Subject: 60 mm servo motor with holding brake

Hello,

We build single-axis handling units for one large machine manufacturer. Some axes lift a load, so we need a brushless AC servo motor with a built-in holding brake and position encoder. We expect to take 20,000 a year. Our customer reopens prices every year and we will do the same with you. This is a middle-priced product: cost matters, but a motor that fails in the field costs us the contract.

Ratings: 200 W at 3000 rpm on a 200 V drive, 0.64 Nm continuous, 1.91 Nm peak, 6500 rpm maximum. The encoder must give 17 bits a turn. A multi-turn version with a battery may follow on the same cable, so leave two contacts free for it.

The brake must hold at least 1.3 Nm when power fails, with no more than 1 degree of play at the shaft. It gets 24 V, sometimes 10 % less.

Belts pull on the shaft with 245 N at mid-length, and there can be 74 N of end thrust. Bearings should last 20,000 hours at 3000 rpm under the belt load. The motor sits on a metal plate in air up to 40 °C and may stand under water for a short time: IP67.

It must fit our existing brackets and pulleys:
- square flange 60 mm, four 5.5 mm holes on a 70 mm circle, M5 bolts put in from behind
- pilot 50 h7, 3 mm high
- shaft 14 h6, ending 30 mm from the mounting face, with a keyway 5 mm wide, 3 mm deep and 20 mm long, and an M5 thread 10 mm deep in the end

Behind the mounting face we have 135 mm. The connectors go on one side and may stand 10 mm proud of it. Mass: 1.5 kg at most. We will have the cable plugs made to suit your sockets, one for power and brake, one for the encoder, each held by two M2 screws.

Regards,
Purchasing and Engineering, Axis Units

The designer's answer:

**What the shaft asks for**

0.64 Nm at 314 rad/s is 201 W, so the continuous torque and the power rating are the same demand. The peak is three times that. The belt load acts 15 mm in front of the mounting face and sets the bearings. The brake must work without power, release at 21.6 V and sit in a hot frame. All positions below are measured backward from the mounting face.

**Where the rear bearing goes**

The order along the shaft is front bearing, rotor, brake, rear bearing, encoder. The bearing centres lie at 12 and 97 mm. The front one, a 6002, then carries 245 × 112 / 85 = 323 N. With a rating of 5.6 kN it lasts (5600/323)³ million turns, about 29,000 hours at 3000 rpm.

The alternative is a rear bearing straight behind the winding, with the brake outside it. Its centre would be near 61 mm, the front load would rise to 380 N and the life would fall to about 18,000 hours. That misses the target.

The rear bearing, a 6000, is located both ways by shoulders and circlips. It takes the 74 N thrust and keeps the encoder's distance steady. With belt load and preload that equals about 230 N, good for over 40,000 hours. The front bearing floats against a wave washer. Bending in the C45 shaft is about 20 MPa under the front bearing, and little more at the brake hub's keyway, against about 80 MPa that notched C45 endures.

**How much iron**

The stator has twelve teeth and the rotor ten poles, with a 24 mm stack. At 0.41 Nm per ampere the rated current is 1.6 A, and the copper loss is 3 × 1.6² × 2.84 Ω = 22 W cold. The 0.4 mm wire then carries 12.7 A/mm², which is high, so the winding is potted to carry its heat to the housing.

An 18 mm stack needs a third more current and loses about 33 W. A 36 mm stack loses about 13 W, but makes the motor 134 mm long and about 1.5 kg, which uses up both limits and half as much magnet again. I stay at 24 mm.

Without load, voltage is no obstacle: 25 V per 1000 rpm gives 162 V at 6500 rpm, below the 200 V supply.

**Winding through a 1.3 mm slot mouth**

In a closed stator ring the slot mouths would be about 1.3 mm wide, and a winding needle would need a free lane in every slot. I split the ring into twelve teeth instead. Each is wound in the open with 70 turns, which fill 8.8 of 16 mm² on each side. The teeth close by tongue and groove. The ring, 0.08 mm oversize, is shrunk into the housing and keyed by a dowel.

**A rotor for 6500 rpm**

Twenty NdFeB magnets lie in two rows. Twelve slots and ten poles give a cogging ripple every 6 degrees, so the rows are offset by 3 degrees to cancel it. A 0.2 mm stainless sleeve holds the magnets; at 6500 rpm its hoop stress is under 10 MPa, where the steel yields near 200. An aluminium ring at each end takes the balancing cuts. The air gap is 0.4 mm.

**A brake that closes by itself**

Six springs press a steel armature against a friction disc, and the disc against a fixed plate. Each spring gives about 20 N, 121 N in all. Two faces at a mean radius of 17.25 mm hold 2 × 0.4 × 121 × 0.01725 = 1.67 Nm. With poor friction of 0.35 and a worn gap of 0.3 mm it is still 1.42 Nm.

The disc slides on a square hub, 17 mm across flats, with 0.08 mm of play. The corners are rounded by only 1.5 mm, so the flats bear far out and the play at the shaft is 0.66 degrees. The armature has 0.05 mm of play on its spacers at 21.2 mm radius, which adds 0.14 degrees once the load is more than the fixed plate's face holds alone, about 0.8 Nm. With 3 mm corners and 0.1 mm on the spacers the total would be 1.1 degrees, 0.1 too much. A tighter square would risk sticking on the hub.

A 12 W coil opens a 0.2 mm gap, set by graded spacers. These and their screws are non-magnetic stainless steel, so that flux does not bypass the gap. Hot and at 21.6 V I estimate 200 N of pull, falling to 130 N at the wear limit against 118 N of springs.

**Castings, and one chucking for the front**

The housings, cover and front shield are die-cast aluminium A380. In zinc the 0.43 kg of frame would weigh over 1 kg and put the motor near 1.9 kg.

The pilot, oil seal and front bearing must run true to each other. Cast in one with the main housing, the bearing seat would lie 57 to 68 mm down the bore from the rear, and would be cut in another chucking than the pilot. A separate front shield, shrunk in from behind, has all its seats finished at once.

Grooves along the four corners let the M5 heads reach the flange. The cover fills one of them under the encoder socket, so that bolt needs a short or angled key. Four die slides form the outside, so the flats need no draft.

**Keeping water out**

The shield is shrunk in with sealant. Each housing joint has a 1 mm O-ring squeezed by a fifth, and each socket a moulded gasket. The housing and cover screws lie outside the O-rings. The stator's dowel sits in a hole that goes through the housing wall, so it is pressed in with sealant. An FKM lip seal runs on a 15 mm track, which is induction-hardened to 55 HRC and then ground, for the 5 m/s at top speed.

**Reading the angle beside a brake magnet**

A small magnet on the shaft end faces an angle chip, not in the model yet, on a fixed board. There is no glass disc to protect, and the encoder section ends at 122 mm. A drawn steel cup covers it, but is open toward the brake; the stray field's error must be measured, and a steel plate added in front if needed. The moulded carrier has a clocking peg and two screws of its own, so the cup can come off without losing the electrical zero.

**Power without loose leads**

The power socket has six double-ended pins: three phases, earth and two for the brake. They plug through a window into two contact blocks. One is soldered to the ring-shaped wiring board that joins the coils in star; the other floats 0.3 mm each way on the brake plate. The 200 V and 24 V pins are 4.5 mm apart in air, with a barrier between, and the earth pin is 1.5 mm longer. The shroud stands 8.6 mm proud.

The encoder socket has seven pins. Five wires run from it in one arc round the cup to a keyed plug; two pins stay free for a battery.

**Processes at 20,000 a year**

This volume pays for dies and moulds. Laminations are stamped, about 11.5 million a year for the stator alone, where each is blanked whole in one blow so that joints and tooth run true. The brake body and hub are sintered, the armature and brake plate blanked and ground, and insulators, carrier and power socket moulded. The shaft is turned, hardened at the seal's track and ground. Bearings, seals, magnets, contacts and screws are bought.

**Assembly and service**

The shield and then the potted stator go into the main housing. On the bench the brake housing, with its brake, slides over the rotor while the hub is in view; the rear bearing and circlips follow. This unit is guided in between centres against the magnets' pull. Then come the power socket, oil seal, encoder and cover. The oil seal can be changed from the front and the encoder from the back.

**Check against the brief**

- 0.64 Nm and 200 W: needs 1.6 A. The winding should reach about 110 °C in 40 °C air; to be tested in a heat run.
- 1.91 Nm: needs 4.7 A; to be tested.
- 6500 rpm: met on sleeve stress, and on voltage without load; the torque left there must be worked out from the winding's inductance.
- 17 bits: rests on the encoder board's angle chip, still to be chosen and tested. Two free contacts: met.
- Holding 1.3 Nm: 1.42 Nm by calculation, if the lining keeps 0.35 and the springs 118 N; to be tested. Below 108 N it misses, so the springs' tolerance must be fixed.
- Play: 0.66 degrees up to about 0.8 Nm, and 0.66 + 0.14 = 0.8 degrees at the full holding load, where the armature shifts on its spacers: within 1 degree as drawn. The 0.2 left allows only 0.025 mm more play on the square; whether disc and hub can be made to that must be worked out. The disc must be tested for cracks at full brake torque, and the armature for free travel.
- Release at 21.6 V: to be tested. The margin at the wear limit is only a tenth, the weakest point of the design. The pull must be recalculated against the springs' upper tolerance; if it falls short, the coil needs thicker wire.
- Belt load, thrust, 20,000 hours: met for fatigue, about 29,000 hours. Grease life isn't shown; it must be worked out from the bearings' temperature in the heat run.
- IP67: to be tested.
- Flange, pilot, shaft, M2 plug threads: drawn as given, but two points stay open. The 14 mm diameter is 25.5 mm long, because the seal's 15 mm track ends 4.5 mm in front of the mounting face; your pulleys must be checked against that, and if they need more, the seal must run on 14 mm. One flange bolt cannot be reached with a straight key from behind the motor. Unless you accept an angled key, the cover must free that corner.
- Length: 122 of 135 mm, met. Connectors: 8.6 of 10 mm, met.
- Mass: I budgeted 1.15 kg; the pieces add up to about 1.3 kg, of 1.5 kg allowed. Met.
- Price: not costed. The segmented stator has the most pieces and is the first place to look in price talks.

design.py (build123d, millimetres) builds the pieces and their assembly, and ends with product, the parts list, where each made piece names the folder of its shop programs. Part 1 of 2:

FILE: design.py
"""60 mm flange AC servo motor: 200 W, 200 V, 3000 rpm, with holding brake and 17-bit magnetic encoder.

Round pieces have the motor's axis as their Z, pointing backward; seen from behind, X is to the right and Y is up.
A station (..._AT) is a distance behind the flange face.
"""

import math

from build123d import *


# ---------------------------------------------------------------- outside
FRAME = 60
HALF = FRAME / 2
FLANGE_T, FLANGE_R, FLANGE_EDGE, FLANGE_BLEND = 6.5, 5, 0.5, 0.8
FLANGE_DRAFT, SPOT_D, SPOT_AT = 2.2, 9.3, 6.3  # the back of the flange leans for the die's slides, and is spot-faced for M5 heads and DIN 433 washers
BOLT_CIRCLE, BOLT_HOLE, BOLTS = 70, 5.5, (45, 135, 225, 315)  # mounting face: four M5 bolts on PCD 70
PILOT_D, PILOT_H, PILOT_EDGE = 50, 3, 0.8  # mounting face: pilot 50 h7
LOBE_TIP, LOBE_ROOT, LOBE_R, GROOVE_R = 19.7, 20.3, 3, 4.5
BRAKE_HOUSING_AT, COVER_AT, BACK_AT = 74, 102, 121
SEAM = 0.25
SCREW_R = 30
COVER_SCREWS = (30, 120, 210, 300)
HOUSING_SCREWS = (60, 150, 240, 330)
BRAKE_HOUSING_L, COVER_L = COVER_AT - BRAKE_HOUSING_AT, BACK_AT - COVER_AT
DISC_D, DISC_TOP_D, DISC_H, BACK_EDGE = 46, 42.6, 1, 0.8
NOTCH_L, NOTCH_R = 4.5, 3.1
RECESS_DEEP, RECESS_R = 4.7, 4.5
CORNER_R, POCKET_WALL, POCKET_STEP = 3.5, 1.8, 3.3
POCKET_CORE, POCKET_CORE_AT, POCKET_CORE_L = (4.6, 4), (25.3, 23.7), 7.5
DIE_DRAFT = 3  # on notches, recesses and windows

# ---------------------------------------------------------------- fits and threads
BREAK, ROOT, FINE = 0.3, 0.4, 0.25
SINTER_EDGE, SINTER_LAND = 0.4, 0.25  # a pressed chamfer ends in a flat
PRESS, BEARING_PRESS, BEARING_SLIP, BEARING_FLOAT, SLIP, GLUE, RETAIN, LOOSE = 0.02, 0.004, 0.01, 0.025, 0.05, 0.06, 0.03, 0.2
PITCH = {1.6: 0.35, 2: 0.4, 3: 0.5, 4: 0.7, 5: 0.8}
CLEARANCE = {1.6: 1.8, 2: 2.3, 3: 3.4}
DRILL_POINT = 140

# ---------------------------------------------------------------- shaft, seal and bearings
TIP_AT, SHAFT_D, TIP_EDGE, STEP_AT, STEP_EDGE = -30, 14, 1, -4.5, 0.15  # shaft end 14 h6; a pulley stops on the square step, clear of the pilot
KEY_W, KEY_DEEP, KEY_L = 5, 3, 20  # keyway for a DIN 6885 key 5 x 5 x 20, which is supplied loose
TIP_THREAD, TIP_THREAD_L = 5, 10
SEAL_D, SEAL_W, SEAL_AT = 28, 7, -2.7  # DIN 3760 seal 15 x 28 x 7
FRONT_BEARING, FRONT_BEARING_AT = (15, 32, 9), 7.5  # ISO 15 bearing 6002
REAR_BEARING, REAR_BEARING_AT = (10, 26, 8), 93  # ISO 15 bearing 6000
WAVE_OD, WAVE_ID, WAVE_T, WAVE_GAP, WAVES = 31.5, 26, 0.3, 1.2, 3
COLLAR_D, ROTOR_SEAT_D, WAIST_D, HUB_SEAT_D = 18, 16, 13.5, 12
HUB_KEY_W, HUB_KEY_L, HUB_KEY_DEEP, HUB_KEYWAY_DEEP = 4, 8, 2.5, 1.8  # key DIN 6885 A 4 x 4 x 8
END_AT, END_THREAD, END_THREAD_L, END_PILOT_D, END_PILOT_L = 104, 4, 9, 5, 2
SHAFT_CLIP = (9.6, 1)  # groove and thickness of circlip DIN 471 - 10
BORE_CLIP = (27.2, 1.2)  # groove and thickness of circlip DIN 472 - 26
CLIP_AT = REAR_BEARING_AT + REAR_BEARING[2]

# ---------------------------------------------------------------- housings inside
SHIELD_SEAT_D, SHIELD_SEAT_L, SHIELD_PRESS = 51, 7, 0.09
SHIELD_COLLAR_D, SHIELD_COLLAR_L, SHIELD_BOSS_D, SHIELD_WEB_D, SHIELD_END_AT = 52.8, 2, 37, 24, 16.8
SHIELD_RIM_BORE = 47.6
COIL_ROOM_D, REGISTER_D, STATOR_RELIEF = 53.2, 54.6, (54.4, 1)
SPIGOT_L, CORD, GLAND_W, GLAND_DEEP, GLAND_AT = 5.5, 1, 1.4, 0.8, -3.2  # O-rings 53 x 1 and 49.5 x 1
LIP_D, LIP_L, LIP_RING_D, COVER_BORE_D, COVER_WALL = 50, 2, 49.5, 47.4, 2.2  # the ring is stretched onto the lip
END_WALL_T, BEARING_SHOULDER_D, BOSS_D = 5, 22.5, 34.4
DOWEL_D, DOWEL_L, DOWEL_R, DOWEL_ANGLE, DOWEL_HOLE = 2, 6, 29.7, 38, 2.2
HOUSING_SCREW_L, COVER_SCREW_L = 35, 20

# ---------------------------------------------------------------- stator
# Twelve tooth segments are lined and wound one by one, closed into a ring by tongue and groove, and shrunk into the housing.
SHEET_T, SHEETS, STACK_AT = 0.5, 48, 24
STACK_L = SHEET_T * SHEETS
STACK_END = STACK_AT + STACK_L
SLOTS, STATOR_D, STATOR_SHRINK, STATOR_BORE = 12, 54, 0.08, 34.8
TOOTH_W, SHOE_W, SHOE_TIP_X, SHOE_X, YOKE_X = 4.2, 7.7, 17.6, 18.4, 24  # a tooth points along X
TONGUE_D, TONGUE_R = 1.1, 25.95
STATOR_PIN_L, STATOR_PIN_AT, KEY_GROOVE_W, KEY_GROOVE_X = 4, STACK_END - 3, 2.1, 25  # a dowel in the housing's floor keys the lowest segment
LINER_T, LINER_PAST = 0.2, 1.5
CAP_R, CAP_T, CAP_H, CAP_W, BAR_R, CAP_PEG_L = 25.9, 2.3, 7, 11, 0.8, 1.5
GUARD_W, GUARD_T, GUARD_H, LUG_W, LUG_T = 8, 0.9, 5.2, 2, 0.85
COIL_END_D, MOUTH_FILL_W = 0.45, 1.2
BOARD_T, RING_D, RING_BORE, RING_AT = 1.6, 52, 35.6, STACK_END + CAP_H
COIL_PAD_R, COIL_PAD_ANGLE, COIL_PAD_HOLE = 20.8, 4.5, 0.7
LEAD_PAD_Y, LEAD_PAD_HOLE = 23.5, 1
TEETH = [90 + k * 360 / SLOTS for k in range(SLOTS)]

# ---------------------------------------------------------------- rotor
POLES, SKEW, CORE_D, NIB_W, NIB_H = 10, 3, 28, 0.7, 0.6
ROTOR_D, SLEEVE_T, BALANCE_T = 34, 0.2, 2.5
MAGNET_W, MAGNET_EDGE, MAGNET_L = 7.9, 1.1, STACK_L / 2
ROTOR_KEY_W, ROTOR_KEY_FLOOR, TAB_R = 3, 6.75, 6.95
ROTOR_FROM, ROTOR_TO = STACK_AT - BALANCE_T, STACK_END + BALANCE_T

# ---------------------------------------------------------------- brake
BRAKE_D, BRAKE_BORE, BRAKE_L, BRAKE_BACK_AT = 48, 13, 19, 91
POLE_D, POCKET_D, POCKET_DEEP = 25, 37.6, 15.8
BRAKE_R, BRAKE_SCREWS, SPRING_R, BRAKE_SPRINGS = 21.2, (30, 150, 270), 21.4, (0, 60, 120, 180, 240, 300)
LEAD_SLOT_W, LEAD_NOTCH_Y, LEAD_GROOVE_Y = 11, 19.4, 20.5
AIR_GAP, ARMATURE_T, LINING_T, PLATE_T = 0.2, 3.3, 3, 2  # the gap is gauged, and set within 0.02 by graded spacers
LINING_D, PLATE_BORE, SPACER_D, SPACER_BORE, SPACER_EDGE, GUIDE_PLAY = 37, 30, 4.8, 3.2, 0.15, 0.05
LINING_RING_D, LINING_RELIEF, DISC_BOSS_D, DISC_BOSS_H, DISC_LEAD_IN = 32, 0.25, 27, 1.5, 0.8
HUB_AF, HUB_R, HUB_L, HUB_GAP, HUB_TURN, HUB_PLAY = 17, 1.5, 8.5, 0.6, 45, 0.08
SPRING_D, SPRING_WIRE, SPRING_COILS, SPRING_FREE, SPRING_POCKET_D, SPRING_POCKET_DEEP = 3.3, 0.6, 16, 18, 3.6, 13
BOBBIN_L, BOBBIN_WALL, WINDING_D = POCKET_DEEP - 0.3, 0.9, 36.9
POLE_FACE_AT = BRAKE_BACK_AT - BRAKE_L
ARMATURE_AT = POLE_FACE_AT - AIR_GAP - ARMATURE_T
LINING_AT = ARMATURE_AT - LINING_T
PLATE_AT, HUB_AT = LINING_AT - PLATE_T, ARMATURE_AT - HUB_GAP - HUB_L
SPACER_L, SPRING_L, DISC_SQUARE = POLE_FACE_AT - LINING_AT, SPRING_POCKET_DEEP + AIR_GAP, HUB_AF + HUB_PLAY
BOBBIN_AT = POLE_FACE_AT + POCKET_DEEP - BOBBIN_L
REAR_FLOOR_AT = BRAKE_BACK_AT + END_WALL_T
EARTH_WAY_Y, EARTH_WAY_D, EARTH_R, EARTH_ANGLE, LUG_SHEET = 22, 3.2, 21, 108, 0.6
LOCK_WASHER = (6, 3.2, 0.4)  # DIN 6798 A 3.2

# ---------------------------------------------------------------- encoder
MAGNET_D, MAGNET_T = 6, 2.5
HOLDER_D, HOLDER_AF, HOLDER_H, HOLDER_POCKET, HOLDER_STUD_L = 9, 8, 3.2, 2, 7
ENCODER_TURN = 160  # the plug points away from the socket, so that the harness lies in one arc with no loose loop
CARRIER_D, CARRIER_T, CARRIER_BORE, CARRIER_SPIGOT_L = 46.2, 1.5, 23, 1.4
FEET, FOOT_SCREW_L, PEG_D, PEG_L, PEG_ANGLE = (0, 180), 5, 2, 1.5, 120
POST_R, POST_D, POSTS, POST_H = 15.3, 4.8, (30, 150, 270), 12.5
REST_R, REST_H, RESTS, REST_PILOT, REST_HOLE = 14.5, 6.3, (210, 330), 1.75, 2.4
PROP_R, PROP_D = 16, 2.4
ENCODER_D = 36
CUP_BORE, CUP_T, CUP_H, CUP_R, CUP_WINDOW_W, CUP_WINDOW_TOP = 39.4, 0.5, 10.8, 1.5, 10, 1.5
HEADER_W, HEADER_DEEP, HEADER_H, HEADER_MOUTH = 7, 5.35, 3.1, 16  # Molex Pico-Clasp, five ways
PLUG_W, PLUG_L, PLUG_H, PLUG_IN = 5.6, 5, 1.9, 3
HARNESS_SLEEVE, HARNESS_FOOT, HARNESS_R, HARNESS_LOOP_R = (3, 2.4, 6.5), (14.6, 18), 0.7, 21.7  # the sleeve guards the leads where they leave the cover
ENCODER_AT = END_AT + REST_H

# ---------------------------------------------------------------- sockets
POWER_AT, POWER_BASE, POWER_BASE_R, POWER_BASE_H, POWER_LAND_H = 62.3, (28, 18.2), 2, 4.4, 4
POWER_SHROUD, POWER_SHROUD_R, POWER_SHROUD_H, POWER_WALL = (15.6, 11.6), 1.8, 8.6, 1.2
POWER_SCREW_PITCH, POWER_LAND, POWER_SCREW_SEAT = (22.6, 12.8), 3, 2.4
WINDOW, WINDOW_R, POWER_FLOOR, POWER_SPIGOT_L = (14.2, 11), 2, 2, 3
ROW_Y, PHASE_PITCH, BRAKE_PITCH, BARRIER_T, BARRIER_H = 2.7, 4, 3, 1.1, 2  # 200 V and 24 V lie 4.5 apart in air and 8 over the barriers
PHASE_PINS, BRAKE_PINS = [(k * PHASE_PITCH, -ROW_Y) for k in (-1, 0, 1)], [(k * BRAKE_PITCH, ROW_Y) for k in (-1, 0, 1)]  # U, V, W; brake, earth, brake
POWER_PINS, EARTH_PIN = PHASE_PINS + BRAKE_PINS[::2], BRAKE_PINS[1]
POWER_PIN_D, POWER_COLLAR_D, POWER_TAIL, POWER_TIP, EARTH_TIP = 1, 1.6, 7.8, 6.6, 8.1  # earth makes first and breaks last
POWER_GASKET = (16.6, 13.4, 3.4)
BLOCK_Y, BLOCK_H, BLOCK_FLOOR, BLOCK_WALL, TROUGH_L, TROUGH_H = 20, 6, 1, 1.05, 9, 4  # the blocks inside, into which the socket's pins plug
BLOCK_FLOAT, BLOCK_NOTCH_R, TROUGH_W, TROUGH_WALL = 0.3, 0.4, 9.4, 0.9  # the brake block floats each way on the brake plate, and follows the pins
CONTACT_D, CONTACT_L, CONTACT_WELL_D, TAG_D, TAG_L = 2, 4.6, 2.1, 0.8, 5
SIGNAL_X, SIGNAL_AT, PAD, PAD_H = 16, 114, (22.6, 13.4), 1
SIGNAL_BASE, SIGNAL_BASE_R, SIGNAL_BASE_H = (21.6, 12), 1.2, 2.3
SIGNAL_SHROUD, SIGNAL_SHROUD_R, SIGNAL_SHROUD_H, SIGNAL_WALL = (11, 7), 1, 6.3, 0.7
SIGNAL_SCREW_PITCH, SIGNAL_SCREW_SEAT = 17.6, 1.5
WELL, WELL_FLOOR_Y, INSERT, INSERT_H, INSERT_SPIGOT_L = (9.6, 5.6), 17, (10.2, 6.2), 1.5, 1.2
INSERT_LIFT = 0.1  # keeps the insert off the pad, so that the screws squeeze the gasket
SIGNAL_PINS = [(x, -1) for x in (-3, -1, 1, 3)] + [(x, 1) for x in (-2, 0, 2)]
SIGNAL_PIN_D, SIGNAL_WAIST_D, SIGNAL_TAIL, SIGNAL_GASKET = 1, 0.6, 3, (13, 9, 2)
GASKET_W, GASKET_H, SOCKET_THREAD, SOCKET_THREAD_L, HEAD_POCKET_D = 0.9, 1, 1.6, 3.3, 3.4
PLUG_THREAD = 2  # each cable plug is screwed down, through its socket, into two M2 threads of the housing
POWER_FIXINGS = [(side * POWER_SCREW_PITCH[0] / 2, side * POWER_SCREW_PITCH[1] / 2) for side in (-1, 1)]
POWER_PLUG_HOLES = [(x, -y) for x, y in POWER_FIXINGS]
SIGNAL_FIXINGS = [(side * SIGNAL_SCREW_PITCH / 2, 0) for side in (-1, 1)]
SIGNAL_PLUG_HOLES = [(side * SIGNAL_SCREW_PITCH / 2, -side * 3.9) for side in (-1, 1)]
MOULD_DRAFT = 1


# ================================================================ sketches that several pieces share
def polar(radius, angle):
    return radius * math.cos(math.radians(angle)), radius * math.sin(math.radians(angle))


def turn(corners, angle):
    """Corners (x, y) or (x, y, radius), turned about the origin."""
    c, s = polar(1, angle)
    return [(x * c - y * s, x * s + y * c, *rest) for x, y, *rest in corners]


def lean(height, angle):
    return height * math.tan(math.radians(angle))


def outline(corners, plane=Plane.XY):
    """A polygon whose corners (x, y, radius) are rounded."""
    with BuildSketch() as sketch:
        with BuildLine():
            Polyline([corner[:2] for corner in corners], close=True)
        make_face()
        for x, y, radius in (corner for corner in corners if len(corner) > 2):
            fillet(sketch.vertices().sort_by_distance((x, y, 0))[0], radius)
    return plane * sketch.sketch_local


def half_section(corners):
    """Corners (r, z) or (r, z, radius) of a piece that is revolved about Z."""
    return outline(corners, Plane.XZ)


def revolved(corners):
    with BuildPart() as part:
        revolve(half_section(corners), Axis.Z)
    return part.part


def ring_section(bore, outside, length, edge=BREAK):
    r, big = bore / 2, outside / 2
    return half_section([(r + edge, 0), (big - edge, 0), (big, edge), (big, length - edge), (big - edge, length), (r + edge, length), (r, length - edge), (r, edge)])


def drilled_depth(thread, length):
    """The tap's lead and the room under it come on top of the thread's length."""
    return length + 2 * PITCH[thread]


def blind_hole(diameter, depth):
    """A drilled hole that goes down from the origin."""
    r = diameter / 2
    with BuildPart() as hole:
        revolve(half_section([(0, 0), (r, 0), (r, -depth), (0, -depth - lean(r, 90 - DRILL_POINT / 2))]), Axis.Z)
    return hole.part


def tapped_hole(thread, length):
    """A blind metric thread that goes down from the origin."""
    with BuildPart() as hole:
        add(blind_hole(thread - PITCH[thread], drilled_depth(thread, length)))
        Cylinder(thread / 2, length, align=(Align.CENTER, Align.CENTER, Align.MAX))
    return hole.part


def on_circle(radius, angles, z=0, facing=1):
    """Places on a bolt circle; facing=-1 for holes that enter a front face."""
    return [Pos(*polar(radius, angle), z) * Rot(90 - 90 * facing, 0, 0) for angle in angles]


def on_top(x, station, height=HALF):
    """A plane on the top of the motor that looks up."""
    return Plane(origin=(x, height, station), x_dir=(1, 0, 0), z_dir=(0, 1, 0))


def body_corners(filled=False):
    """The body's outline: four lobes, and a groove behind each mounting hole. filled: the corner under the encoder socket has no groove."""
    groove = [(HALF, LOBE_TIP, LOBE_R), (LOBE_ROOT, LOBE_ROOT, GROOVE_R), (LOBE_TIP, HALF, LOBE_R)]
    return ([(HALF, HALF, CORNER_R)] if filled else groove) + [corner for angle in (90, 180, 270) for corner in turn(groove, angle)]


def end_edges(part, end):
    return part.faces().filter_by(Plane.XY).sort_by(Axis.Z)[end].outer_wire().edges()


# ================================================================ housings
MAIN_BORE = [(SHIELD_SEAT_D / 2 + BREAK, 0), (SHIELD_SEAT_D / 2, BREAK), (SHIELD_SEAT_D / 2, SHIELD_SEAT_L - 0.5), (SHIELD_SEAT_D / 2 + BREAK, SHIELD_SEAT_L),
             (COIL_ROOM_D / 2, SHIELD_SEAT_L, FINE), (COIL_ROOM_D / 2, STACK_AT), (STATOR_D / 2, STACK_AT), (STATOR_D / 2, STACK_END), (REGISTER_D / 2, STACK_END + 1),
             (REGISTER_D / 2, BRAKE_HOUSING_AT - 1), (REGISTER_D / 2 + BREAK, BRAKE_HOUSING_AT)]
HOUSING_THREAD_L = HOUSING_SCREW_L - BRAKE_HOUSING_L + 1.5
COVER_THREAD_L = COVER_SCREW_L - COVER_L + RECESS_DEEP + 1.5
DOWEL_DEEP = DOWEL_L / 2 + 1


def flange_plate():
    """Far larger than the flange, with its leaning back."""
    back = [(r, FLANGE_T + lean(BOLT_CIRCLE / 2 - r, FLANGE_DRAFT)) for r in (FRAME, HALF / 2)]
    return revolved([(0, 0), (FRAME, 0), *back, (0, back[-1][1])])


def flange_blends():
    """Where the four grooves meet the back of the flange."""
    with BuildPart() as blends:
        add(flange_plate())
        extrude(outline(body_corners()), 2 * FLANGE_T, dir=(0, 0, 1))
        fillet(blends.faces().filter_by(GeomType.CONE)[0].edges().filter_by_position(Axis.Z, SPOT_AT, 2 * FLANGE_T), FLANGE_BLEND)
        with BuildSketch():
            RectangleRounded(FRAME - 2 * FLANGE_EDGE - LOOSE, FRAME - 2 * FLANGE_EDGE - LOOSE, FLANGE_R)
        extrude(amount=2 * FLANGE_T, mode=Mode.INTERSECT)
    return blends.part


def main_housing_body():
    """Flange and body as the die's slides form them, still solid."""
    with BuildPart() as body:
        with BuildSketch():
            RectangleRounded(FRAME, FRAME, FLANGE_R)
        extrude(amount=2 * FLANGE_T)
        add(flange_plate(), mode=Mode.INTERSECT)
        chamfer([*end_edges(body, 0), *body.faces().filter_by(GeomType.CONE)[0].outer_wire().edges()], FLANGE_EDGE)
        extrude(outline(body_corners(), Plane.XY.offset(FLANGE_T / 2)), BRAKE_HOUSING_AT - FLANGE_T / 2, dir=(0, 0, 1))
        chamfer(end_edges(body, -1), SEAM)
        add(flange_blends())
    return body.part


def power_window():
    with BuildPart() as window:
        with BuildSketch(on_top(0, POWER_AT)):
            RectangleRounded(*WINDOW, WINDOW_R)
        extrude(amount=-6, taper=DIE_DRAFT + 1)
    return window.part


def make_main_housing():
    with BuildPart() as housing:
        add(main_housing_body())
        revolve(half_section([(0, 0), *MAIN_BORE, (0, BRAKE_HOUSING_AT)]), Axis.Z, mode=Mode.SUBTRACT)
        with BuildSketch(Plane.XY.offset(STACK_AT)):
            Circle(STATOR_RELIEF[0] / 2)
        extrude(amount=STATOR_RELIEF[1], mode=Mode.SUBTRACT)
        add(power_window(), mode=Mode.SUBTRACT)
        with Locations(on_circle(BOLT_CIRCLE / 2, BOLTS, 0, -1)):
            CounterSinkHole(BOLT_HOLE / 2, BOLT_HOLE / 2 + BREAK, FLANGE_T + 1, 90)
        with Locations(on_circle(BOLT_CIRCLE / 2, BOLTS, SPOT_AT + 1)):
            Cylinder(SPOT_D / 2, 2, mode=Mode.SUBTRACT)
        with Locations(on_circle(SCREW_R, HOUSING_SCREWS, BRAKE_HOUSING_AT)):
            add(tapped_hole(3, HOUSING_THREAD_L), mode=Mode.SUBTRACT)
        with Locations(on_circle(DOWEL_R, [DOWEL_ANGLE], BRAKE_HOUSING_AT)):
            add(blind_hole(DOWEL_HOLE, DOWEL_DEEP), mode=Mode.SUBTRACT)
        for thread, places in ((SOCKET_THREAD, POWER_FIXINGS), (PLUG_THREAD, POWER_PLUG_HOLES)):
            with Locations(on_top(0, POWER_AT)), Locations(places):
                add(tapped_hole(thread, SOCKET_THREAD_L), mode=Mode.SUBTRACT)
        with Locations(Plane(origin=(0, -HALF, STATOR_PIN_AT), z_dir=(0, -1, 0))):
            Hole(DOWEL_D / 2, STATOR_PIN_L)
    return housing.part


SHIELD_FRONT = [(PILOT_D / 2 - PILOT_EDGE, -PILOT_H), (PILOT_D / 2, PILOT_EDGE - PILOT_H), (PILOT_D / 2, 1, FINE), (SHIELD_SEAT_D / 2 - 0.1, 1), ((SHIELD_SEAT_D + SHIELD_PRESS) / 2, 1.5),
                ((SHIELD_SEAT_D + SHIELD_PRESS) / 2, SHIELD_SEAT_L, FINE), (SHIELD_COLLAR_D / 2, SHIELD_SEAT_L)]
SHIELD_REAR = [(SHIELD_COLLAR_D / 2, SHIELD_SEAT_L + SHIELD_COLLAR_L - BREAK), (SHIELD_COLLAR_D / 2 - BREAK, SHIELD_SEAT_L + SHIELD_COLLAR_L)]
SHIELD_HOLLOW = [(SHIELD_RIM_BORE / 2, SHIELD_SEAT_L + SHIELD_COLLAR_L), (SHIELD_RIM_BORE / 2 - 0.5, -0.5, 1), (SHIELD_BOSS_D / 2 + 0.8, -0.5, 1), (SHIELD_BOSS_D / 2 + 0.4, SHIELD_SEAT_L + SHIELD_COLLAR_L + 0.5)]
SHIELD_BOSS = [(SHIELD_BOSS_D / 2, SHIELD_HOLLOW[-1][1] + 0.5), (SHIELD_BOSS_D / 2, SHIELD_END_AT - 0.5), (SHIELD_BOSS_D / 2 - 0.5, SHIELD_END_AT)]
FLOATING_R = (FRONT_BEARING[1] + BEARING_FLOAT) / 2
SHIELD_BEARING_SEAT = [(FLOATING_R + 0.5, SHIELD_END_AT), (FLOATING_R, SHIELD_END_AT - 0.5), (FLOATING_R, FRONT_BEARING_AT - WAVE_GAP, FINE), (SHIELD_WEB_D / 2, FRONT_BEARING_AT - WAVE_GAP)]
SHIELD_SEAL_SEAT = [(SHIELD_WEB_D / 2, SEAL_AT + SEAL_W), (SEAL_D / 2, SEAL_AT + SEAL_W, FINE), (SEAL_D / 2, 0.6 - PILOT_H), (SEAL_D / 2 + 0.6, -PILOT_H)]


def make_front_shield():
    """Carries the pilot, the oil seal and the front bearing, whose seats are cut in one chucking. It is shrunk into the flange from behind, with a sealant that makes the seat watertight."""
    with BuildPart() as shield:
        revolve(half_section(SHIELD_FRONT + SHIELD_REAR + SHIELD_HOLLOW + SHIELD_BOSS + SHIELD_BEARING_SEAT + SHIELD_SEAL_SEAT), Axis.Z)
    return shield.part


def in_brake_housing(station):
    return station - BRAKE_HOUSING_AT


SPIGOT_R, BRAKE_FLOOR, REAR_FLOOR, BOSS_TOP = (REGISTER_D - SLIP) / 2, in_brake_housing(BRAKE_BACK_AT), in_brake_housing(REAR_FLOOR_AT), in_brake_housing(END_AT)
SPIGOT = [(SPIGOT_R - 0.5, -SPIGOT_L), (SPIGOT_R, 0.8 - SPIGOT_L), (SPIGOT_R, 0, ROOT), (SPIGOT_R + 1, 0)]
BRAKE_ROOM = [(BRAKE_D / 2 + 1.2, -SPIGOT_L), (BRAKE_D / 2 + 0.5, BRAKE_FLOOR - 2)]
BRAKE_SEAT = [((BRAKE_D + LOOSE) / 2, BRAKE_FLOOR - 1.3), ((BRAKE_D + LOOSE) / 2, BRAKE_FLOOR, FINE), (BEARING_SHOULDER_D / 2, BRAKE_FLOOR)]
LOCATING_R = (REAR_BEARING[1] + BEARING_SLIP) / 2
REAR_SEAT = [(BEARING_SHOULDER_D / 2, in_brake_housing(REAR_BEARING_AT)), (LOCATING_R, in_brake_housing(REAR_BEARING_AT), FINE), (LOCATING_R, BOSS_TOP - BREAK), (LOCATING_R + BREAK, BOSS_TOP)]
REAR_ROOM = [(BOSS_D / 2, BOSS_TOP), (BOSS_D / 2 + 0.5, REAR_FLOOR, 0.5), (LIP_D / 2 - 0.55, REAR_FLOOR, 0.5), (LIP_D / 2 - 0.35, BRAKE_HOUSING_L - LIP_L - 0.5)]
LIP_SEAT = [(LIP_D / 2, BRAKE_HOUSING_L - LIP_L - 0.5, FINE), (LIP_D / 2, BRAKE_HOUSING_L - GLAND_DEEP), (LIP_D / 2 + GLAND_W, BRAKE_HOUSING_L - GLAND_DEEP, FINE), (LIP_D / 2 + GLAND_W, BRAKE_HOUSING_L)]
BORE_GROOVE = (in_brake_housing(CLIP_AT) - SLIP, BORE_CLIP[1] + 2 * SLIP)
CARRIER_SCREWS, CARRIER_SCREW_L = [angle + ENCODER_TURN for angle in POSTS], 16
FOOT_SCREWS = [angle + ENCODER_TURN for angle in FEET]
CARRIER_THREAD_L = FOOT_SCREW_L - CARRIER_T + 0.8


def core_pin(root, tip, length):
    """A tapered cored hole that goes down from the origin."""
    with BuildPart() as pin:
        Cone(tip / 2, root / 2, length, align=(Align.CENTER, Align.CENTER, Align.MAX))
    return pin.part


def brake_housing_pins():
    """Core out the thick ends of the lobes from the front; the screw holes are drilled on from them."""
    with BuildPart() as pins:
        with Locations(on_circle(SCREW_R, HOUSING_SCREWS + COVER_SCREWS, -1, -1)):
            add(core_pin(4, 2.7, 18))
    return pins.part


def brake_housing_body():
    with BuildPart() as body:
        extrude(outline(body_corners()), BRAKE_HOUSING_L, dir=(0, 0, 1))
        chamfer([*end_edges(body, 0), *end_edges(body, -1)], SEAM)
    return body.part


def make_brake_housing():
    with BuildPart() as housing:
        add(brake_housing_body())
        Cylinder(SPIGOT[-1][0], 3 * BRAKE_HOUSING_L, mode=Mode.SUBTRACT)
        revolve(half_section(SPIGOT[::-1] + BRAKE_ROOM + BRAKE_SEAT + REAR_SEAT + REAR_ROOM + LIP_SEAT + [(SPIGOT[-1][0], BRAKE_HOUSING_L)]), Axis.Z)
        with BuildSketch(Plane.XY.offset(GLAND_AT)):
            Circle(REGISTER_D / 2)
            Circle(REGISTER_D / 2 - GLAND_DEEP, mode=Mode.SUBTRACT)
        extrude(amount=GLAND_W, mode=Mode.SUBTRACT)
        with BuildSketch(Plane.XY.offset(BORE_GROOVE[0])):
            Circle(BORE_CLIP[0] / 2)
        extrude(amount=BORE_GROOVE[1], mode=Mode.SUBTRACT)
        add(brake_housing_pins(), mode=Mode.SUBTRACT)
        with Locations(on_circle(SCREW_R, HOUSING_SCREWS)):
            Hole(CLEARANCE[3] / 2)
        with Locations(on_circle(SCREW_R, COVER_SCREWS, BRAKE_HOUSING_L)):
            add(tapped_hole(3, COVER_THREAD_L), mode=Mode.SUBTRACT)
        with Locations(on_circle(DOWEL_R, [DOWEL_ANGLE], 0, -1)):
            add(blind_hole(DOWEL_D, DOWEL_DEEP), mode=Mode.SUBTRACT)
        with Locations(on_circle(POST_R, CARRIER_SCREWS + FOOT_SCREWS, BOSS_TOP)):
            add(tapped_hole(2, CARRIER_THREAD_L), mode=Mode.SUBTRACT)
        with Locations(on_circle(POST_R, [PEG_ANGLE + ENCODER_TURN], BOSS_TOP)):
            add(blind_hole(PEG_D, PEG_L + 0.5), mode=Mode.SUBTRACT)
        with Locations(on_circle(BRAKE_R, BRAKE_SCREWS)):
            Hole(CLEARANCE[3] / 2)
        with Locations(on_circle(EARTH_R, [EARTH_ANGLE])):
            Hole(3 / 2)
        with Locations((0, EARTH_WAY_Y)):
            Hole(EARTH_WAY_D / 2)
    return housing.part


COVER_LIP = [((LIP_D - SLIP) / 2 - 0.4, -LIP_L), ((LIP_D - SLIP) / 2, 0.4 - LIP_L), ((LIP_D - SLIP) / 2, 0, FINE), (LIP_D / 2 + 1, 0)]
COVER_INSIDE = COVER_L + DISC_H - COVER_WALL
SCREW_U, SCREW_V = polar(SCREW_R, COVER_SCREWS[0])


def corner_relief(radius, side=1):
    """Room round a screw at the end of a lobe, open to the flat and to the groove."""
    far = HALF + 3
    return [(x, side * y, *rest) for x, y, *rest in [(SCREW_U - radius, SCREW_V - radius, radius), (far, SCREW_V - radius), (far, LOBE_ROOT + 4), (SCREW_U - radius, LOBE_ROOT + 4)]]


def cover_recesses():
    """Seats for the cover screws; the one in the filled corner is a slot."""
    with BuildPart() as recesses:
        with BuildSketch(Plane.XY.offset(COVER_L - RECESS_DEEP)):
            with Locations((SCREW_U + RECESS_R, SCREW_V)):
                SlotCenterToCenter(2 * RECESS_R, 2 * RECESS_R - 0.4)
            for angle in (90, 180, 270):
                add(outline(turn(corner_relief(RECESS_R - 0.4), angle)))
        extrude(amount=RECESS_DEEP + 0.5, dir=(0, 0, 1), taper=-DIE_DRAFT - 1)
        fillet(recesses.edges().group_by(Axis.Z)[0], 0.5)
    return recesses.part


def cover_notches():
    """Room for the heads of the housing screws."""
    with BuildPart() as notches:
        for angle in (0, 90, 180, 270):
            extrude(outline(turn(corner_relief(NOTCH_R - 0.2, -1), angle), Plane.XY.offset(NOTCH_L)), NOTCH_L + 1, dir=(0, 0, -1), taper=-DIE_DRAFT)
    return notches.part


def corner_pocket():
    """Cores out the filled corner from the front, in two steps; it is blind, so that the cover stays tight."""
    def section(deep):
        near, far = LOBE_ROOT + 0.1 + lean(deep, DIE_DRAFT + 2), HALF - POCKET_WALL - lean(deep, DIE_DRAFT + 2)
        return outline([(far, near, 1), (far, far - 0.6, 1), (near, far - 0.6, 1), (near, near, GROOVE_R)], Plane.XY.offset(NOTCH_L + deep))

    with BuildPart() as pocket:
        loft([section(0), section(POCKET_STEP)], ruled=True)
        for deep in (0, POCKET_CORE_L):
            with BuildSketch(Plane.XY.offset(NOTCH_L + POCKET_STEP + deep)), Locations(POCKET_CORE_AT):
                RectangleRounded(*(size - 2 * lean(deep, DIE_DRAFT + 1) for size in POCKET_CORE), 1.2)
        loft(ruled=True)
    return pocket.part


def cover_pins():
    """Core out the thick ends of the lobes from the front: the screw holes, and a blind hole behind each free notch."""
    with BuildPart() as pins:
        with Locations(on_circle(SCREW_R, COVER_SCREWS, -1, -1)):
            add(core_pin(CLEARANCE[3] + 1.2, CLEARANCE[3], COVER_L - RECESS_DEEP + 1))
        with Locations(on_circle(SCREW_R, HOUSING_SCREWS[1:], NOTCH_L, -1)):
            add(core_pin(4.6, 3.4, COVER_L - NOTCH_L - COVER_WALL))
    return pins.part


def cover_well():
    with BuildPart() as well:
        with BuildSketch(on_top(SIGNAL_X, SIGNAL_AT - COVER_AT, HALF + PAD_H)):
            RectangleRounded(*WELL, 1)
        extrude(amount=WELL_FLOOR_Y - HALF - PAD_H, taper=2)
    return well.part


def cover_room():
    with BuildPart() as room:
        mouth = COVER_BORE_D / 2
        revolve(half_section([(0, -LIP_L - 1), (mouth + lean(1, 2.2), -LIP_L - 1), (mouth - lean(COVER_INSIDE + LIP_L, 2.2), COVER_INSIDE, 1.5), (0, COVER_INSIDE)]), Axis.Z)
    return room.part


def cover_body():
    """The cover as the die forms it, without lip and hollows."""
    with BuildPart() as body:
        extrude(outline(body_corners(filled=True), Plane.XY.offset(NOTCH_L)), COVER_L - NOTCH_L, dir=(0, 0, 1))
        extrude(outline(body_corners()), NOTCH_L, dir=(0, 0, 1))
        chamfer(end_edges(body, 0), SEAM)
        add(cover_recesses(), mode=Mode.SUBTRACT)
        fillet(end_edges(body, -1), BACK_EDGE)
        with BuildSketch(on_top(SIGNAL_X, COVER_L - PAD[1] / 2, HALF - 2)):
            RectangleRounded(*PAD, SIGNAL_BASE_R)
        extrude(amount=PAD_H + 2)
        with Locations((0, 0, COVER_L)):
            Cone(DISC_D / 2, DISC_TOP_D / 2, DISC_H, align=(Align.CENTER, Align.CENTER, Align.MIN))
        add(cover_notches(), mode=Mode.SUBTRACT)
    return body.part


def make_encoder_cover():
    with BuildPart() as cover:
        add(cover_body())
        revolve(half_section([(0, -LIP_L), *COVER_LIP, (COVER_LIP[-1][0], 1), (0, 1)]), Axis.Z)
        for hollow in (cover_room(), corner_pocket(), cover_pins(), cover_well()):
            add(hollow, mode=Mode.SUBTRACT)
        for thread, places in ((SOCKET_THREAD, SIGNAL_FIXINGS), (PLUG_THREAD, SIGNAL_PLUG_HOLES)):
            with Locations(on_top(SIGNAL_X, SIGNAL_AT - COVER_AT, HALF + PAD_H)), Locations(places):
                add(tapped_hole(thread, SOCKET_THREAD_L), mode=Mode.SUBTRACT)
    return cover.part


# ================================================================ shaft and rotor
FRONT_SEAT_R, ROTOR_SEAT_R, HUB_SEAT_R, REAR_SEAT_R = (FRONT_BEARING[0] + BEARING_PRESS) / 2, (ROTOR_SEAT_D - RETAIN) / 2, (HUB_SEAT_D - RETAIN) / 2, (REAR_BEARING[0] + BEARING_PRESS) / 2
COLLAR_AT, WAIST_AT = FRONT_BEARING_AT + FRONT_BEARING[2], ROTOR_TO + 1.2
SHAFT_FRONT = [(SHAFT_D / 2 - TIP_EDGE, TIP_AT), (SHAFT_D / 2, TIP_AT + TIP_EDGE), (SHAFT_D / 2, STEP_AT, FINE), (FRONT_SEAT_R - STEP_EDGE, STEP_AT), (FRONT_SEAT_R, STEP_AT + 2 * STEP_EDGE),
               (FRONT_SEAT_R, COLLAR_AT, FINE), (COLLAR_D / 2 - BREAK, COLLAR_AT), (COLLAR_D / 2, COLLAR_AT + BREAK)]
SHAFT_REAR = [(COLLAR_D / 2, ROTOR_FROM - BREAK), (COLLAR_D / 2 - BREAK, ROTOR_FROM), (ROTOR_SEAT_R, ROTOR_FROM, FINE), (ROTOR_SEAT_R, WAIST_AT - 0.7), (ROTOR_SEAT_R - 0.4, WAIST_AT),
              (WAIST_D / 2, WAIST_AT, 0.8), (WAIST_D / 2, HUB_AT), (HUB_SEAT_R, HUB_AT, FINE), (HUB_SEAT_R, REAR_BEARING_AT),
              (REAR_SEAT_R, REAR_BEARING_AT, FINE), (REAR_SEAT_R, END_AT - 0.6), (REAR_SEAT_R - 0.4, END_AT)]
SHAFT_GROOVE = (CLIP_AT - SLIP, SHAFT_CLIP[1] + 2 * SLIP)
ROTOR_KEY_FROM = STACK_AT - ROTOR_KEY_W / 2
HUB_KEY_FLOOR, HUB_KEY_AT = HUB_SEAT_D / 2 - HUB_KEY_DEEP, HUB_AT + HUB_L / 2


def make_shaft():
    with BuildPart() as shaft:
        revolve(half_section([(0, TIP_AT), *SHAFT_FRONT, *SHAFT_REAR, (0, END_AT)]), Axis.Z)
        with BuildSketch(Plane.XY.offset(SHAFT_GROOVE[0])):
            Circle(REAR_BEARING[0])
            Circle(SHAFT_CLIP[0] / 2, mode=Mode.SUBTRACT)
        extrude(amount=SHAFT_GROOVE[1], mode=Mode.SUBTRACT)
        with BuildSketch(Plane.YZ.offset(KEY_DEEP - SHAFT_D / 2)), Locations((0, TIP_AT)):
            SlotOverall(2 * KEY_L, KEY_W, rotation=90)
        extrude(amount=-2 * KEY_DEEP, mode=Mode.SUBTRACT)
        with BuildSketch(Plane.YZ.offset(ROTOR_KEY_FLOOR)), Locations((0, (ROTOR_KEY_FROM + WAIST_AT + 3) / 2)):
            SlotOverall(WAIST_AT + 3 - ROTOR_KEY_FROM, ROTOR_KEY_W, rotation=90)
        extrude(amount=ROTOR_KEY_W, mode=Mode.SUBTRACT)
        with BuildSketch(Plane.YZ.offset(HUB_KEY_FLOOR)), Locations((0, HUB_KEY_AT)):
            SlotOverall(HUB_KEY_L, HUB_KEY_W, rotation=90)
        extrude(amount=HUB_KEY_W, mode=Mode.SUBTRACT)
        with Locations(Pos(0, 0, TIP_AT) * Rot(180, 0, 0)):
            add(tapped_hole(TIP_THREAD, TIP_THREAD_L), mode=Mode.SUBTRACT)
        with Locations((0, 0, END_AT)):
            add(tapped_hole(END_THREAD, END_THREAD_L), mode=Mode.SUBTRACT)
            CounterSinkHole(END_PILOT_D / 2, END_PILOT_D / 2 + BREAK, END_PILOT_L, 60)
    return shaft.part


NIBS = [SKEW / 2 + (k + 0.5) * 360 / POLES for k in range(POLES)]


def rotor_lamination_face():
    """The tab stands half the skew off a pole, so that the rear half of the stack, turned over, is offset by the whole skew."""
    with BuildSketch() as face:
        Circle(CORE_D / 2)
        with PolarLocations(CORE_D / 2, POLES, NIBS[0]):
            RectangleRounded(2 * NIB_H, NIB_W, 0.25)
        Circle((ROTOR_SEAT_D + RETAIN) / 2, mode=Mode.SUBTRACT)
        with Locations((TAB_R + 1, 0)):
            RectangleRounded(2, ROTOR_KEY_W - 0.1, 0.3)
    return face.sketch


def make_rotor_lamination():
    with BuildPart() as lamination:
        extrude(rotor_lamination_face(), SHEET_T)
    return lamination.part


def make_rotor_magnet():
    seat, crown = (CORE_D + GLUE) / 2, (ROTOR_D - GLUE) / 2 - SLEEVE_T
    foot, side = math.sqrt(seat**2 - (MAGNET_W / 2) ** 2), MAGNET_W / 2
    with BuildPart() as magnet:
        with BuildSketch():
            with BuildLine():
                ThreePointArc((foot, -side), (seat, 0), (foot, side))
                Line((foot, side), (foot + MAGNET_EDGE, side))
                ThreePointArc((foot + MAGNET_EDGE, side), (crown, 0), (foot + MAGNET_EDGE, -side))
                Line((foot + MAGNET_EDGE, -side), (foot, -side))
            make_face()
        extrude(amount=MAGNET_L)
    return magnet.part


BALANCE_D = ROTOR_D - 2 * SLEEVE_T - GLUE


def make_balance_ring():
    with BuildPart() as ring:
        revolve(ring_section(ROTOR_SEAT_D, BALANCE_D, BALANCE_T), Axis.Z)
    return ring.part


def tube(outside, bore, length):
    with BuildPart() as part:
        with BuildSketch():
            Circle(outside / 2)
            Circle(bore / 2, mode=Mode.SUBTRACT)
        extrude(amount=length)
    return part.part


def make_magnet_sleeve():
    return tube(ROTOR_D, ROTOR_D - 2 * SLEEVE_T, ROTOR_TO - ROTOR_FROM)


# ================================================================ stator
def mirrored(corners):
    return corners + [(x, -y, *rest) for x, y, *rest in reversed(corners)]


def on_joint(x, inset=0):
    """A point on the plane where two segments meet, or inset from it."""
    return x, lean(x, 180 / SLOTS) - inset / math.cos(math.pi / SLOTS)


def key_groove(inset=0):
    with BuildSketch() as groove, Locations((KEY_GROOVE_X + inset, 0)):
        SlotOverall(2 * KEY_GROOVE_W, KEY_GROOVE_W - 2 * inset, align=(Align.MIN, Align.CENTER))
    return groove.sketch


def stator_lamination_face():
    with BuildSketch() as face:
        add(outline(mirrored([(STATOR_BORE / 2 - 1, SHOE_W / 2), (SHOE_TIP_X, SHOE_W / 2, FINE), (SHOE_X, TOOTH_W / 2, FINE), (YOKE_X, TOOTH_W / 2, FINE), on_joint(YOKE_X), on_joint(HALF)])))
        Circle((STATOR_D + STATOR_SHRINK) / 2, mode=Mode.INTERSECT)
        Circle(STATOR_BORE / 2, mode=Mode.SUBTRACT)
        for side, mode in ((1, Mode.ADD), (-1, Mode.SUBTRACT)):
            with Locations(polar(TONGUE_R, side * 180 / SLOTS)):
                Circle(TONGUE_D / 2, mode=mode)
        add(key_groove(), mode=Mode.SUBTRACT)
    return face.sketch


def make_stator_lamination():
    with BuildPart() as lamination:
        extrude(stator_lamination_face(), SHEET_T)
    return lamination.part


def half_slot(inset, *radius):
    return [(SHOE_X + inset, TOOTH_W / 2 + inset, *radius), (YOKE_X - inset, TOOTH_W / 2 + inset, *radius), on_joint(YOKE_X - inset, SLIP + inset), on_joint(SHOE_X + inset, SLIP + inset)]


def make_slot_liner():
    """Lines shoe, tooth and yoke in one length, and laps both end insulators. Its flaps fold over the wound coil and part the phases; their lap is drawn as one wall"""
    with BuildPart() as liner:
        with BuildSketch():
            add(outline(half_slot(0, FINE)))
            add(outline(half_slot(LINER_T)), mode=Mode.SUBTRACT)
        extrude(amount=STACK_L / 2 + LINER_PAST, dir=(0, 0, 1), both=True)
    return liner.part


def make_end_insulator():
    """Lies on the end of a segment: a bar for the coil between a guard and a wall, a peg in the key groove, and a lug that locates the wiring board."""
    with BuildPart() as cap:
        with BuildSketch(), Locations(((SHOE_X + YOKE_X) / 2, 0)):
            Rectangle(YOKE_X - SHOE_X + GUARD_T, TOOTH_W)
        extrude(amount=CAP_T)
        fillet(cap.edges().filter_by(Axis.X).group_by(Axis.Z)[-1], BAR_R)
        with BuildSketch(), Locations((SHOE_X - GUARD_T / 2, 0)):
            Rectangle(GUARD_T, GUARD_W)
        extrude(amount=GUARD_H, taper=0.55)
        with BuildSketch(), Locations((YOKE_X, 0)):
            Rectangle(CAP_R - YOKE_X, CAP_W, align=(Align.MIN, Align.CENTER))
            with Locations((-YOKE_X, 0)):
                Circle(CAP_R, mode=Mode.INTERSECT)
        extrude(amount=CAP_H, taper=0.55)
        with BuildSketch(Plane.XY.offset(CAP_H)), Locations((LUG_X, 0)):
            Rectangle(LUG_T, LUG_W, align=(Align.MIN, Align.CENTER))
        extrude(amount=BOARD_T)
        with BuildSketch():
            add(key_groove(SLIP))
            Circle(CAP_R, mode=Mode.INTERSECT)
        extrude(amount=-CAP_PEG_L)
    return cap.part


LUG_X = CAP_R - 0.1 - LUG_T
FORMER_W, FORMER_L = TOOTH_W + 2 * LINER_T, STACK_L + 2 * CAP_T
COIL_SECTION = [(x, y - FORMER_W / 2) for x, y in half_slot(LINER_T)[:1:-1]]  # distance from the axis, and depth of the winding there


def coil_envelope():
    with BuildPart() as envelope:
        for reach, build in COIL_SECTION:
            with BuildSketch(Plane.YZ.offset(reach)):
                RectangleRounded(FORMER_W + 2 * build, FORMER_L + 2 * build, build + BAR_R)
        loft(ruled=True)
    return envelope.part


def make_stator_coil():
    """Wound on the single segment, open on all sides; all twelve are wound the same way."""
    with BuildPart() as coil:
        add(coil_envelope())
        with BuildSketch(Plane.YZ):
            RectangleRounded(FORMER_W, FORMER_L, BAR_R)
        extrude(amount=STATOR_D, mode=Mode.SUBTRACT)
    return coil.part


COIL_PADS = [tooth + side * COIL_PAD_ANGLE for tooth in TEETH for side in (-1, 1)]
LEAD_PADS = [(-x, LEAD_PAD_Y) for x, _ in PHASE_PINS]  # U, V and W, each in line with its pin


def make_stator_potting():
    """Covers the coil ends and closes the slots' mouths. The film that also fills the winding and the narrow joints is left out"""
    inside, start, end = math.hypot(SHOE_X, GUARD_W / 2) + SLIP, STACK_L / 2 + CAP_T + PRESS, STACK_L / 2 + CAP_H - SLIP
    with BuildPart() as potting:
        with BuildSketch(Plane.XY.offset(start), Plane.XY.offset(-end)):
            Circle(YOKE_X)
            Circle(inside, mode=Mode.SUBTRACT)
        extrude(amount=end - start)
        with BuildSketch(), PolarLocations(STATOR_BORE / 2 + 0.1, SLOTS, 180 / SLOTS):
            Rectangle(inside - STATOR_BORE / 2 - 0.05, MOUTH_FILL_W, align=(Align.MIN, Align.CENTER))
        extrude(amount=end - 0.5, both=True)
        with PolarLocations(0, SLOTS):
            add(coil_envelope(), mode=Mode.SUBTRACT)
        with Locations(on_circle(COIL_PAD_R, COIL_PADS, end)):
            Cylinder(COIL_END_D / 2 + SLIP, CAP_H, mode=Mode.SUBTRACT)
        with Locations((0, 0, end)), Locations(LEAD_PADS):
            Hole(LEAD_PAD_HOLE / 2, 0.5)
    return potting.part

def wiring_board_face():
    with BuildSketch() as face:
        Circle(RING_D / 2)
        Circle(RING_BORE / 2, mode=Mode.SUBTRACT)
        with PolarLocations(LUG_X - SLIP, SLOTS):
            RectangleRounded(3, LUG_W + 1, 0.5, align=(Align.MIN, Align.CENTER), mode=Mode.SUBTRACT)
    return face.sketch


def make_wiring_board():
    with BuildPart() as board:
        extrude(wiring_board_face(), BOARD_T)
        with Locations(on_circle(COIL_PAD_R, COIL_PADS)):
            Hole(COIL_PAD_HOLE / 2)
        with Locations(LEAD_PADS):
            Hole(LEAD_PAD_HOLE / 2)
    return board.part


# ================================================================ brake
def lead_way(floor, width=LEAD_SLOT_W, radius=1.5):
    """The notch in the top of the brake for the brake block, its leads and the earth lead."""
    return outline([(width / 2, floor, radius), (width / 2, BRAKE_D), (-width / 2, BRAKE_D), (-width / 2, floor, radius)])


def brake_face(bore, *notch):
    with BuildSketch() as face:
        Circle(BRAKE_D / 2)
        Circle(bore / 2, mode=Mode.SUBTRACT)
        add(lead_way(*notch), mode=Mode.SUBTRACT)
    return face.sketch


def coil_pocket_face():
    with BuildSketch() as face:
        Circle(POCKET_D / 2)
        add(lead_way(POCKET_D / 2 - 3))
        Circle(POLE_D / 2, mode=Mode.SUBTRACT)
    return face.sketch


def brake_body_blank(stock=0):
    """As pressed, with stock on the pole face."""
    with BuildPart() as body:
        extrude(Pos(0, 0, -stock) * brake_face(BRAKE_BORE, LEAD_GROOVE_Y), BRAKE_L + stock, dir=(0, 0, 1))
        land, edge = BRAKE_D / 2 - SINTER_LAND, BRAKE_L - SINTER_EDGE
        revolve(half_section([(BRAKE_D, edge), (land, edge), (land - SINTER_EDGE, BRAKE_L), (BRAKE_D, BRAKE_L)]), Axis.Z, mode=Mode.SUBTRACT)
        extrude(Pos(0, 0, -stock) * coil_pocket_face(), POCKET_DEEP + stock, dir=(0, 0, 1), mode=Mode.SUBTRACT)
    return body.part


def make_brake_body():
    with BuildPart() as body:
        add(brake_body_blank())
        with Locations(on_circle(BRAKE_R, BRAKE_SCREWS)):
            Hole(3 / 2)
        with Locations(on_circle(SPRING_R, BRAKE_SPRINGS)):
            Hole(SPRING_POCKET_D / 2, SPRING_POCKET_DEEP)
    return body.part


BOBBIN_BORE_R, BOBBIN_R, CHEEK_DRAFT, BOBBIN_DRAFT = (POLE_D + LOOSE) / 2, (POCKET_D - 0.3) / 2, 0.1, 0.6
BOBBIN_BARREL_R = BOBBIN_BORE_R + BOBBIN_WALL + 0.1


def make_brake_bobbin():
    cheek = BOBBIN_WALL + CHEEK_DRAFT
    with BuildPart() as bobbin:
        revolve(half_section([(BOBBIN_BORE_R, 0), (BOBBIN_R, 0), (BOBBIN_R, BOBBIN_WALL), (BOBBIN_BARREL_R, cheek), (BOBBIN_BARREL_R, BOBBIN_L - cheek),
                              (BOBBIN_R, BOBBIN_L - BOBBIN_WALL), (BOBBIN_R, BOBBIN_L), (BOBBIN_BORE_R + lean(BOBBIN_L, BOBBIN_DRAFT), BOBBIN_L)]), Axis.Z)
    return bobbin.part


def make_brake_coil():
    return tube(WINDING_D, 2 * BOBBIN_BARREL_R, BOBBIN_L - 2 * (BOBBIN_WALL + CHEEK_DRAFT))


def make_brake_spring():
    return tube(SPRING_D, SPRING_D - 2 * SPRING_WIRE, SPRING_L)


def armature_face():
    with BuildSketch() as face:
        add(brake_face(BRAKE_BORE, LEAD_NOTCH_Y))
        with PolarLocations(BRAKE_R + SPACER_D / 2, len(BRAKE_SCREWS), BRAKE_SCREWS[0]):
            SlotCenterToCenter(SPACER_D, SPACER_D + GUIDE_PLAY, mode=Mode.SUBTRACT)
    return face.sketch


def make_armature():
    with BuildPart() as armature:
        extrude(armature_face(), ARMATURE_T)
    return armature.part


def brake_plate_face():
    return brake_face(PLATE_BORE, BLOCK_Y, BRAKE_BLOCK_W + 2 * (BLOCK_FLOAT + BLOCK_NOTCH_R), BLOCK_NOTCH_R)


def make_brake_plate():
    with BuildPart() as plate:
        extrude(brake_plate_face(), PLATE_T)
        with Locations(on_circle(BRAKE_R, BRAKE_SCREWS)):
            Hole(SPACER_BORE / 2)
    return plate.part


def make_brake_spacer():
    with BuildPart() as spacer:
        revolve(ring_section(SPACER_BORE, SPACER_D, SPACER_L, SPACER_EDGE), Axis.Z)
    return spacer.part


def friction_disc_blank(stock=0):
    """Relieved in the middle, so that it rubs at its rim only. The mouth of its boss is wider than the ledge on the hub's chamfer, and leads the hub in."""
    rim, ring, web, boss = LINING_D / 2, LINING_RING_D / 2, LINING_RING_D / 2 - LINING_RELIEF, DISC_BOSS_D / 2
    with BuildPart() as disc:
        revolve(half_section([(0, -DISC_BOSS_H), (boss, -DISC_BOSS_H), (boss + 1, LINING_RELIEF), (web, LINING_RELIEF), (ring + stock, -stock), (rim - lean(LINING_T + stock, MOULD_DRAFT), -stock),
                              (rim + lean(stock, MOULD_DRAFT), LINING_T + stock), (ring + stock, LINING_T + stock), (web, LINING_T - LINING_RELIEF), (0, LINING_T - LINING_RELIEF)]), Axis.Z)
        for z, flare in ((-DISC_BOSS_H, DISC_LEAD_IN), (DISC_LEAD_IN + stock / 2 - DISC_BOSS_H, -stock / 2), (LINING_T, -stock)):
            with BuildSketch(Plane.XY.offset(z)):
                RectangleRounded(DISC_SQUARE + 2 * flare, DISC_SQUARE + 2 * flare, HUB_R + flare)
        loft(ruled=True, mode=Mode.SUBTRACT)
    return disc.part


def make_friction_disc():
    return friction_disc_blank()


def hub_keyway_face():
    """It lies under a corner of the square."""
    with BuildSketch() as face:
        RectangleRounded(HUB_SEAT_D / 2 + HUB_KEYWAY_DEEP, HUB_KEY_W + SLIP, FINE, align=(Align.MIN, Align.CENTER))
    return face.sketch


def make_brake_hub():
    with BuildPart() as hub:
        with BuildSketch():
            RectangleRounded(HUB_AF, HUB_AF, HUB_R, rotation=HUB_TURN)
        extrude(amount=HUB_L - SINTER_EDGE)
        for z, inset in ((HUB_L - SINTER_EDGE, SINTER_LAND), (HUB_L, SINTER_LAND + SINTER_EDGE)):
            with BuildSketch(Plane.XY.offset(z)):
                RectangleRounded(HUB_AF - 2 * inset, HUB_AF - 2 * inset, HUB_R - inset, rotation=HUB_TURN)
        loft(ruled=True)
        Hole(HUB_SEAT_D / 2)
        chamfer(hub.edges().filter_by(GeomType.CIRCLE).filter_by(lambda edge: edge.is_closed), BREAK)
        extrude(hub_keyway_face(), HUB_L, mode=Mode.SUBTRACT)
    return hub.part


# ================================================================ encoder
HOLDER_PILOT_R = (END_PILOT_D - PRESS) / 2
HOLDER_STUD = [(END_THREAD / 2 - 0.6, -HOLDER_STUD_L), (END_THREAD / 2, 0.6 - HOLDER_STUD_L), (END_THREAD / 2, 0.5 - END_PILOT_L), (HOLDER_PILOT_R - 0.2, 0.5 - END_PILOT_L), (HOLDER_PILOT_R, 0.7 - END_PILOT_L),
               (HOLDER_PILOT_R, 0, FINE), (HOLDER_D / 2, 0)]
HOLDER_RELIEF = (END_THREAD - 1, -END_PILOT_L - 0.7, 1.2)


def make_magnet_holder():
    with BuildPart() as holder:
        revolve(half_section([(0, -HOLDER_STUD_L), *HOLDER_STUD, (HOLDER_D / 2, HOLDER_H), (0, HOLDER_H)]), Axis.Z)
        with BuildSketch(Plane.XY.offset(HOLDER_RELIEF[1])):
            Circle(END_THREAD / 2 + 0.2)
            Circle(HOLDER_RELIEF[0] / 2, mode=Mode.SUBTRACT)
        extrude(amount=HOLDER_RELIEF[2], mode=Mode.SUBTRACT)
        with Locations((0, 0, HOLDER_H)):
            Hole((MAGNET_D + SLIP) / 2, HOLDER_POCKET)
        with BuildSketch(), GridLocations(1, HOLDER_AF + 2, 1, 2):
            Rectangle(HOLDER_D, 2)
        extrude(amount=HOLDER_H, mode=Mode.SUBTRACT)
    return holder.part
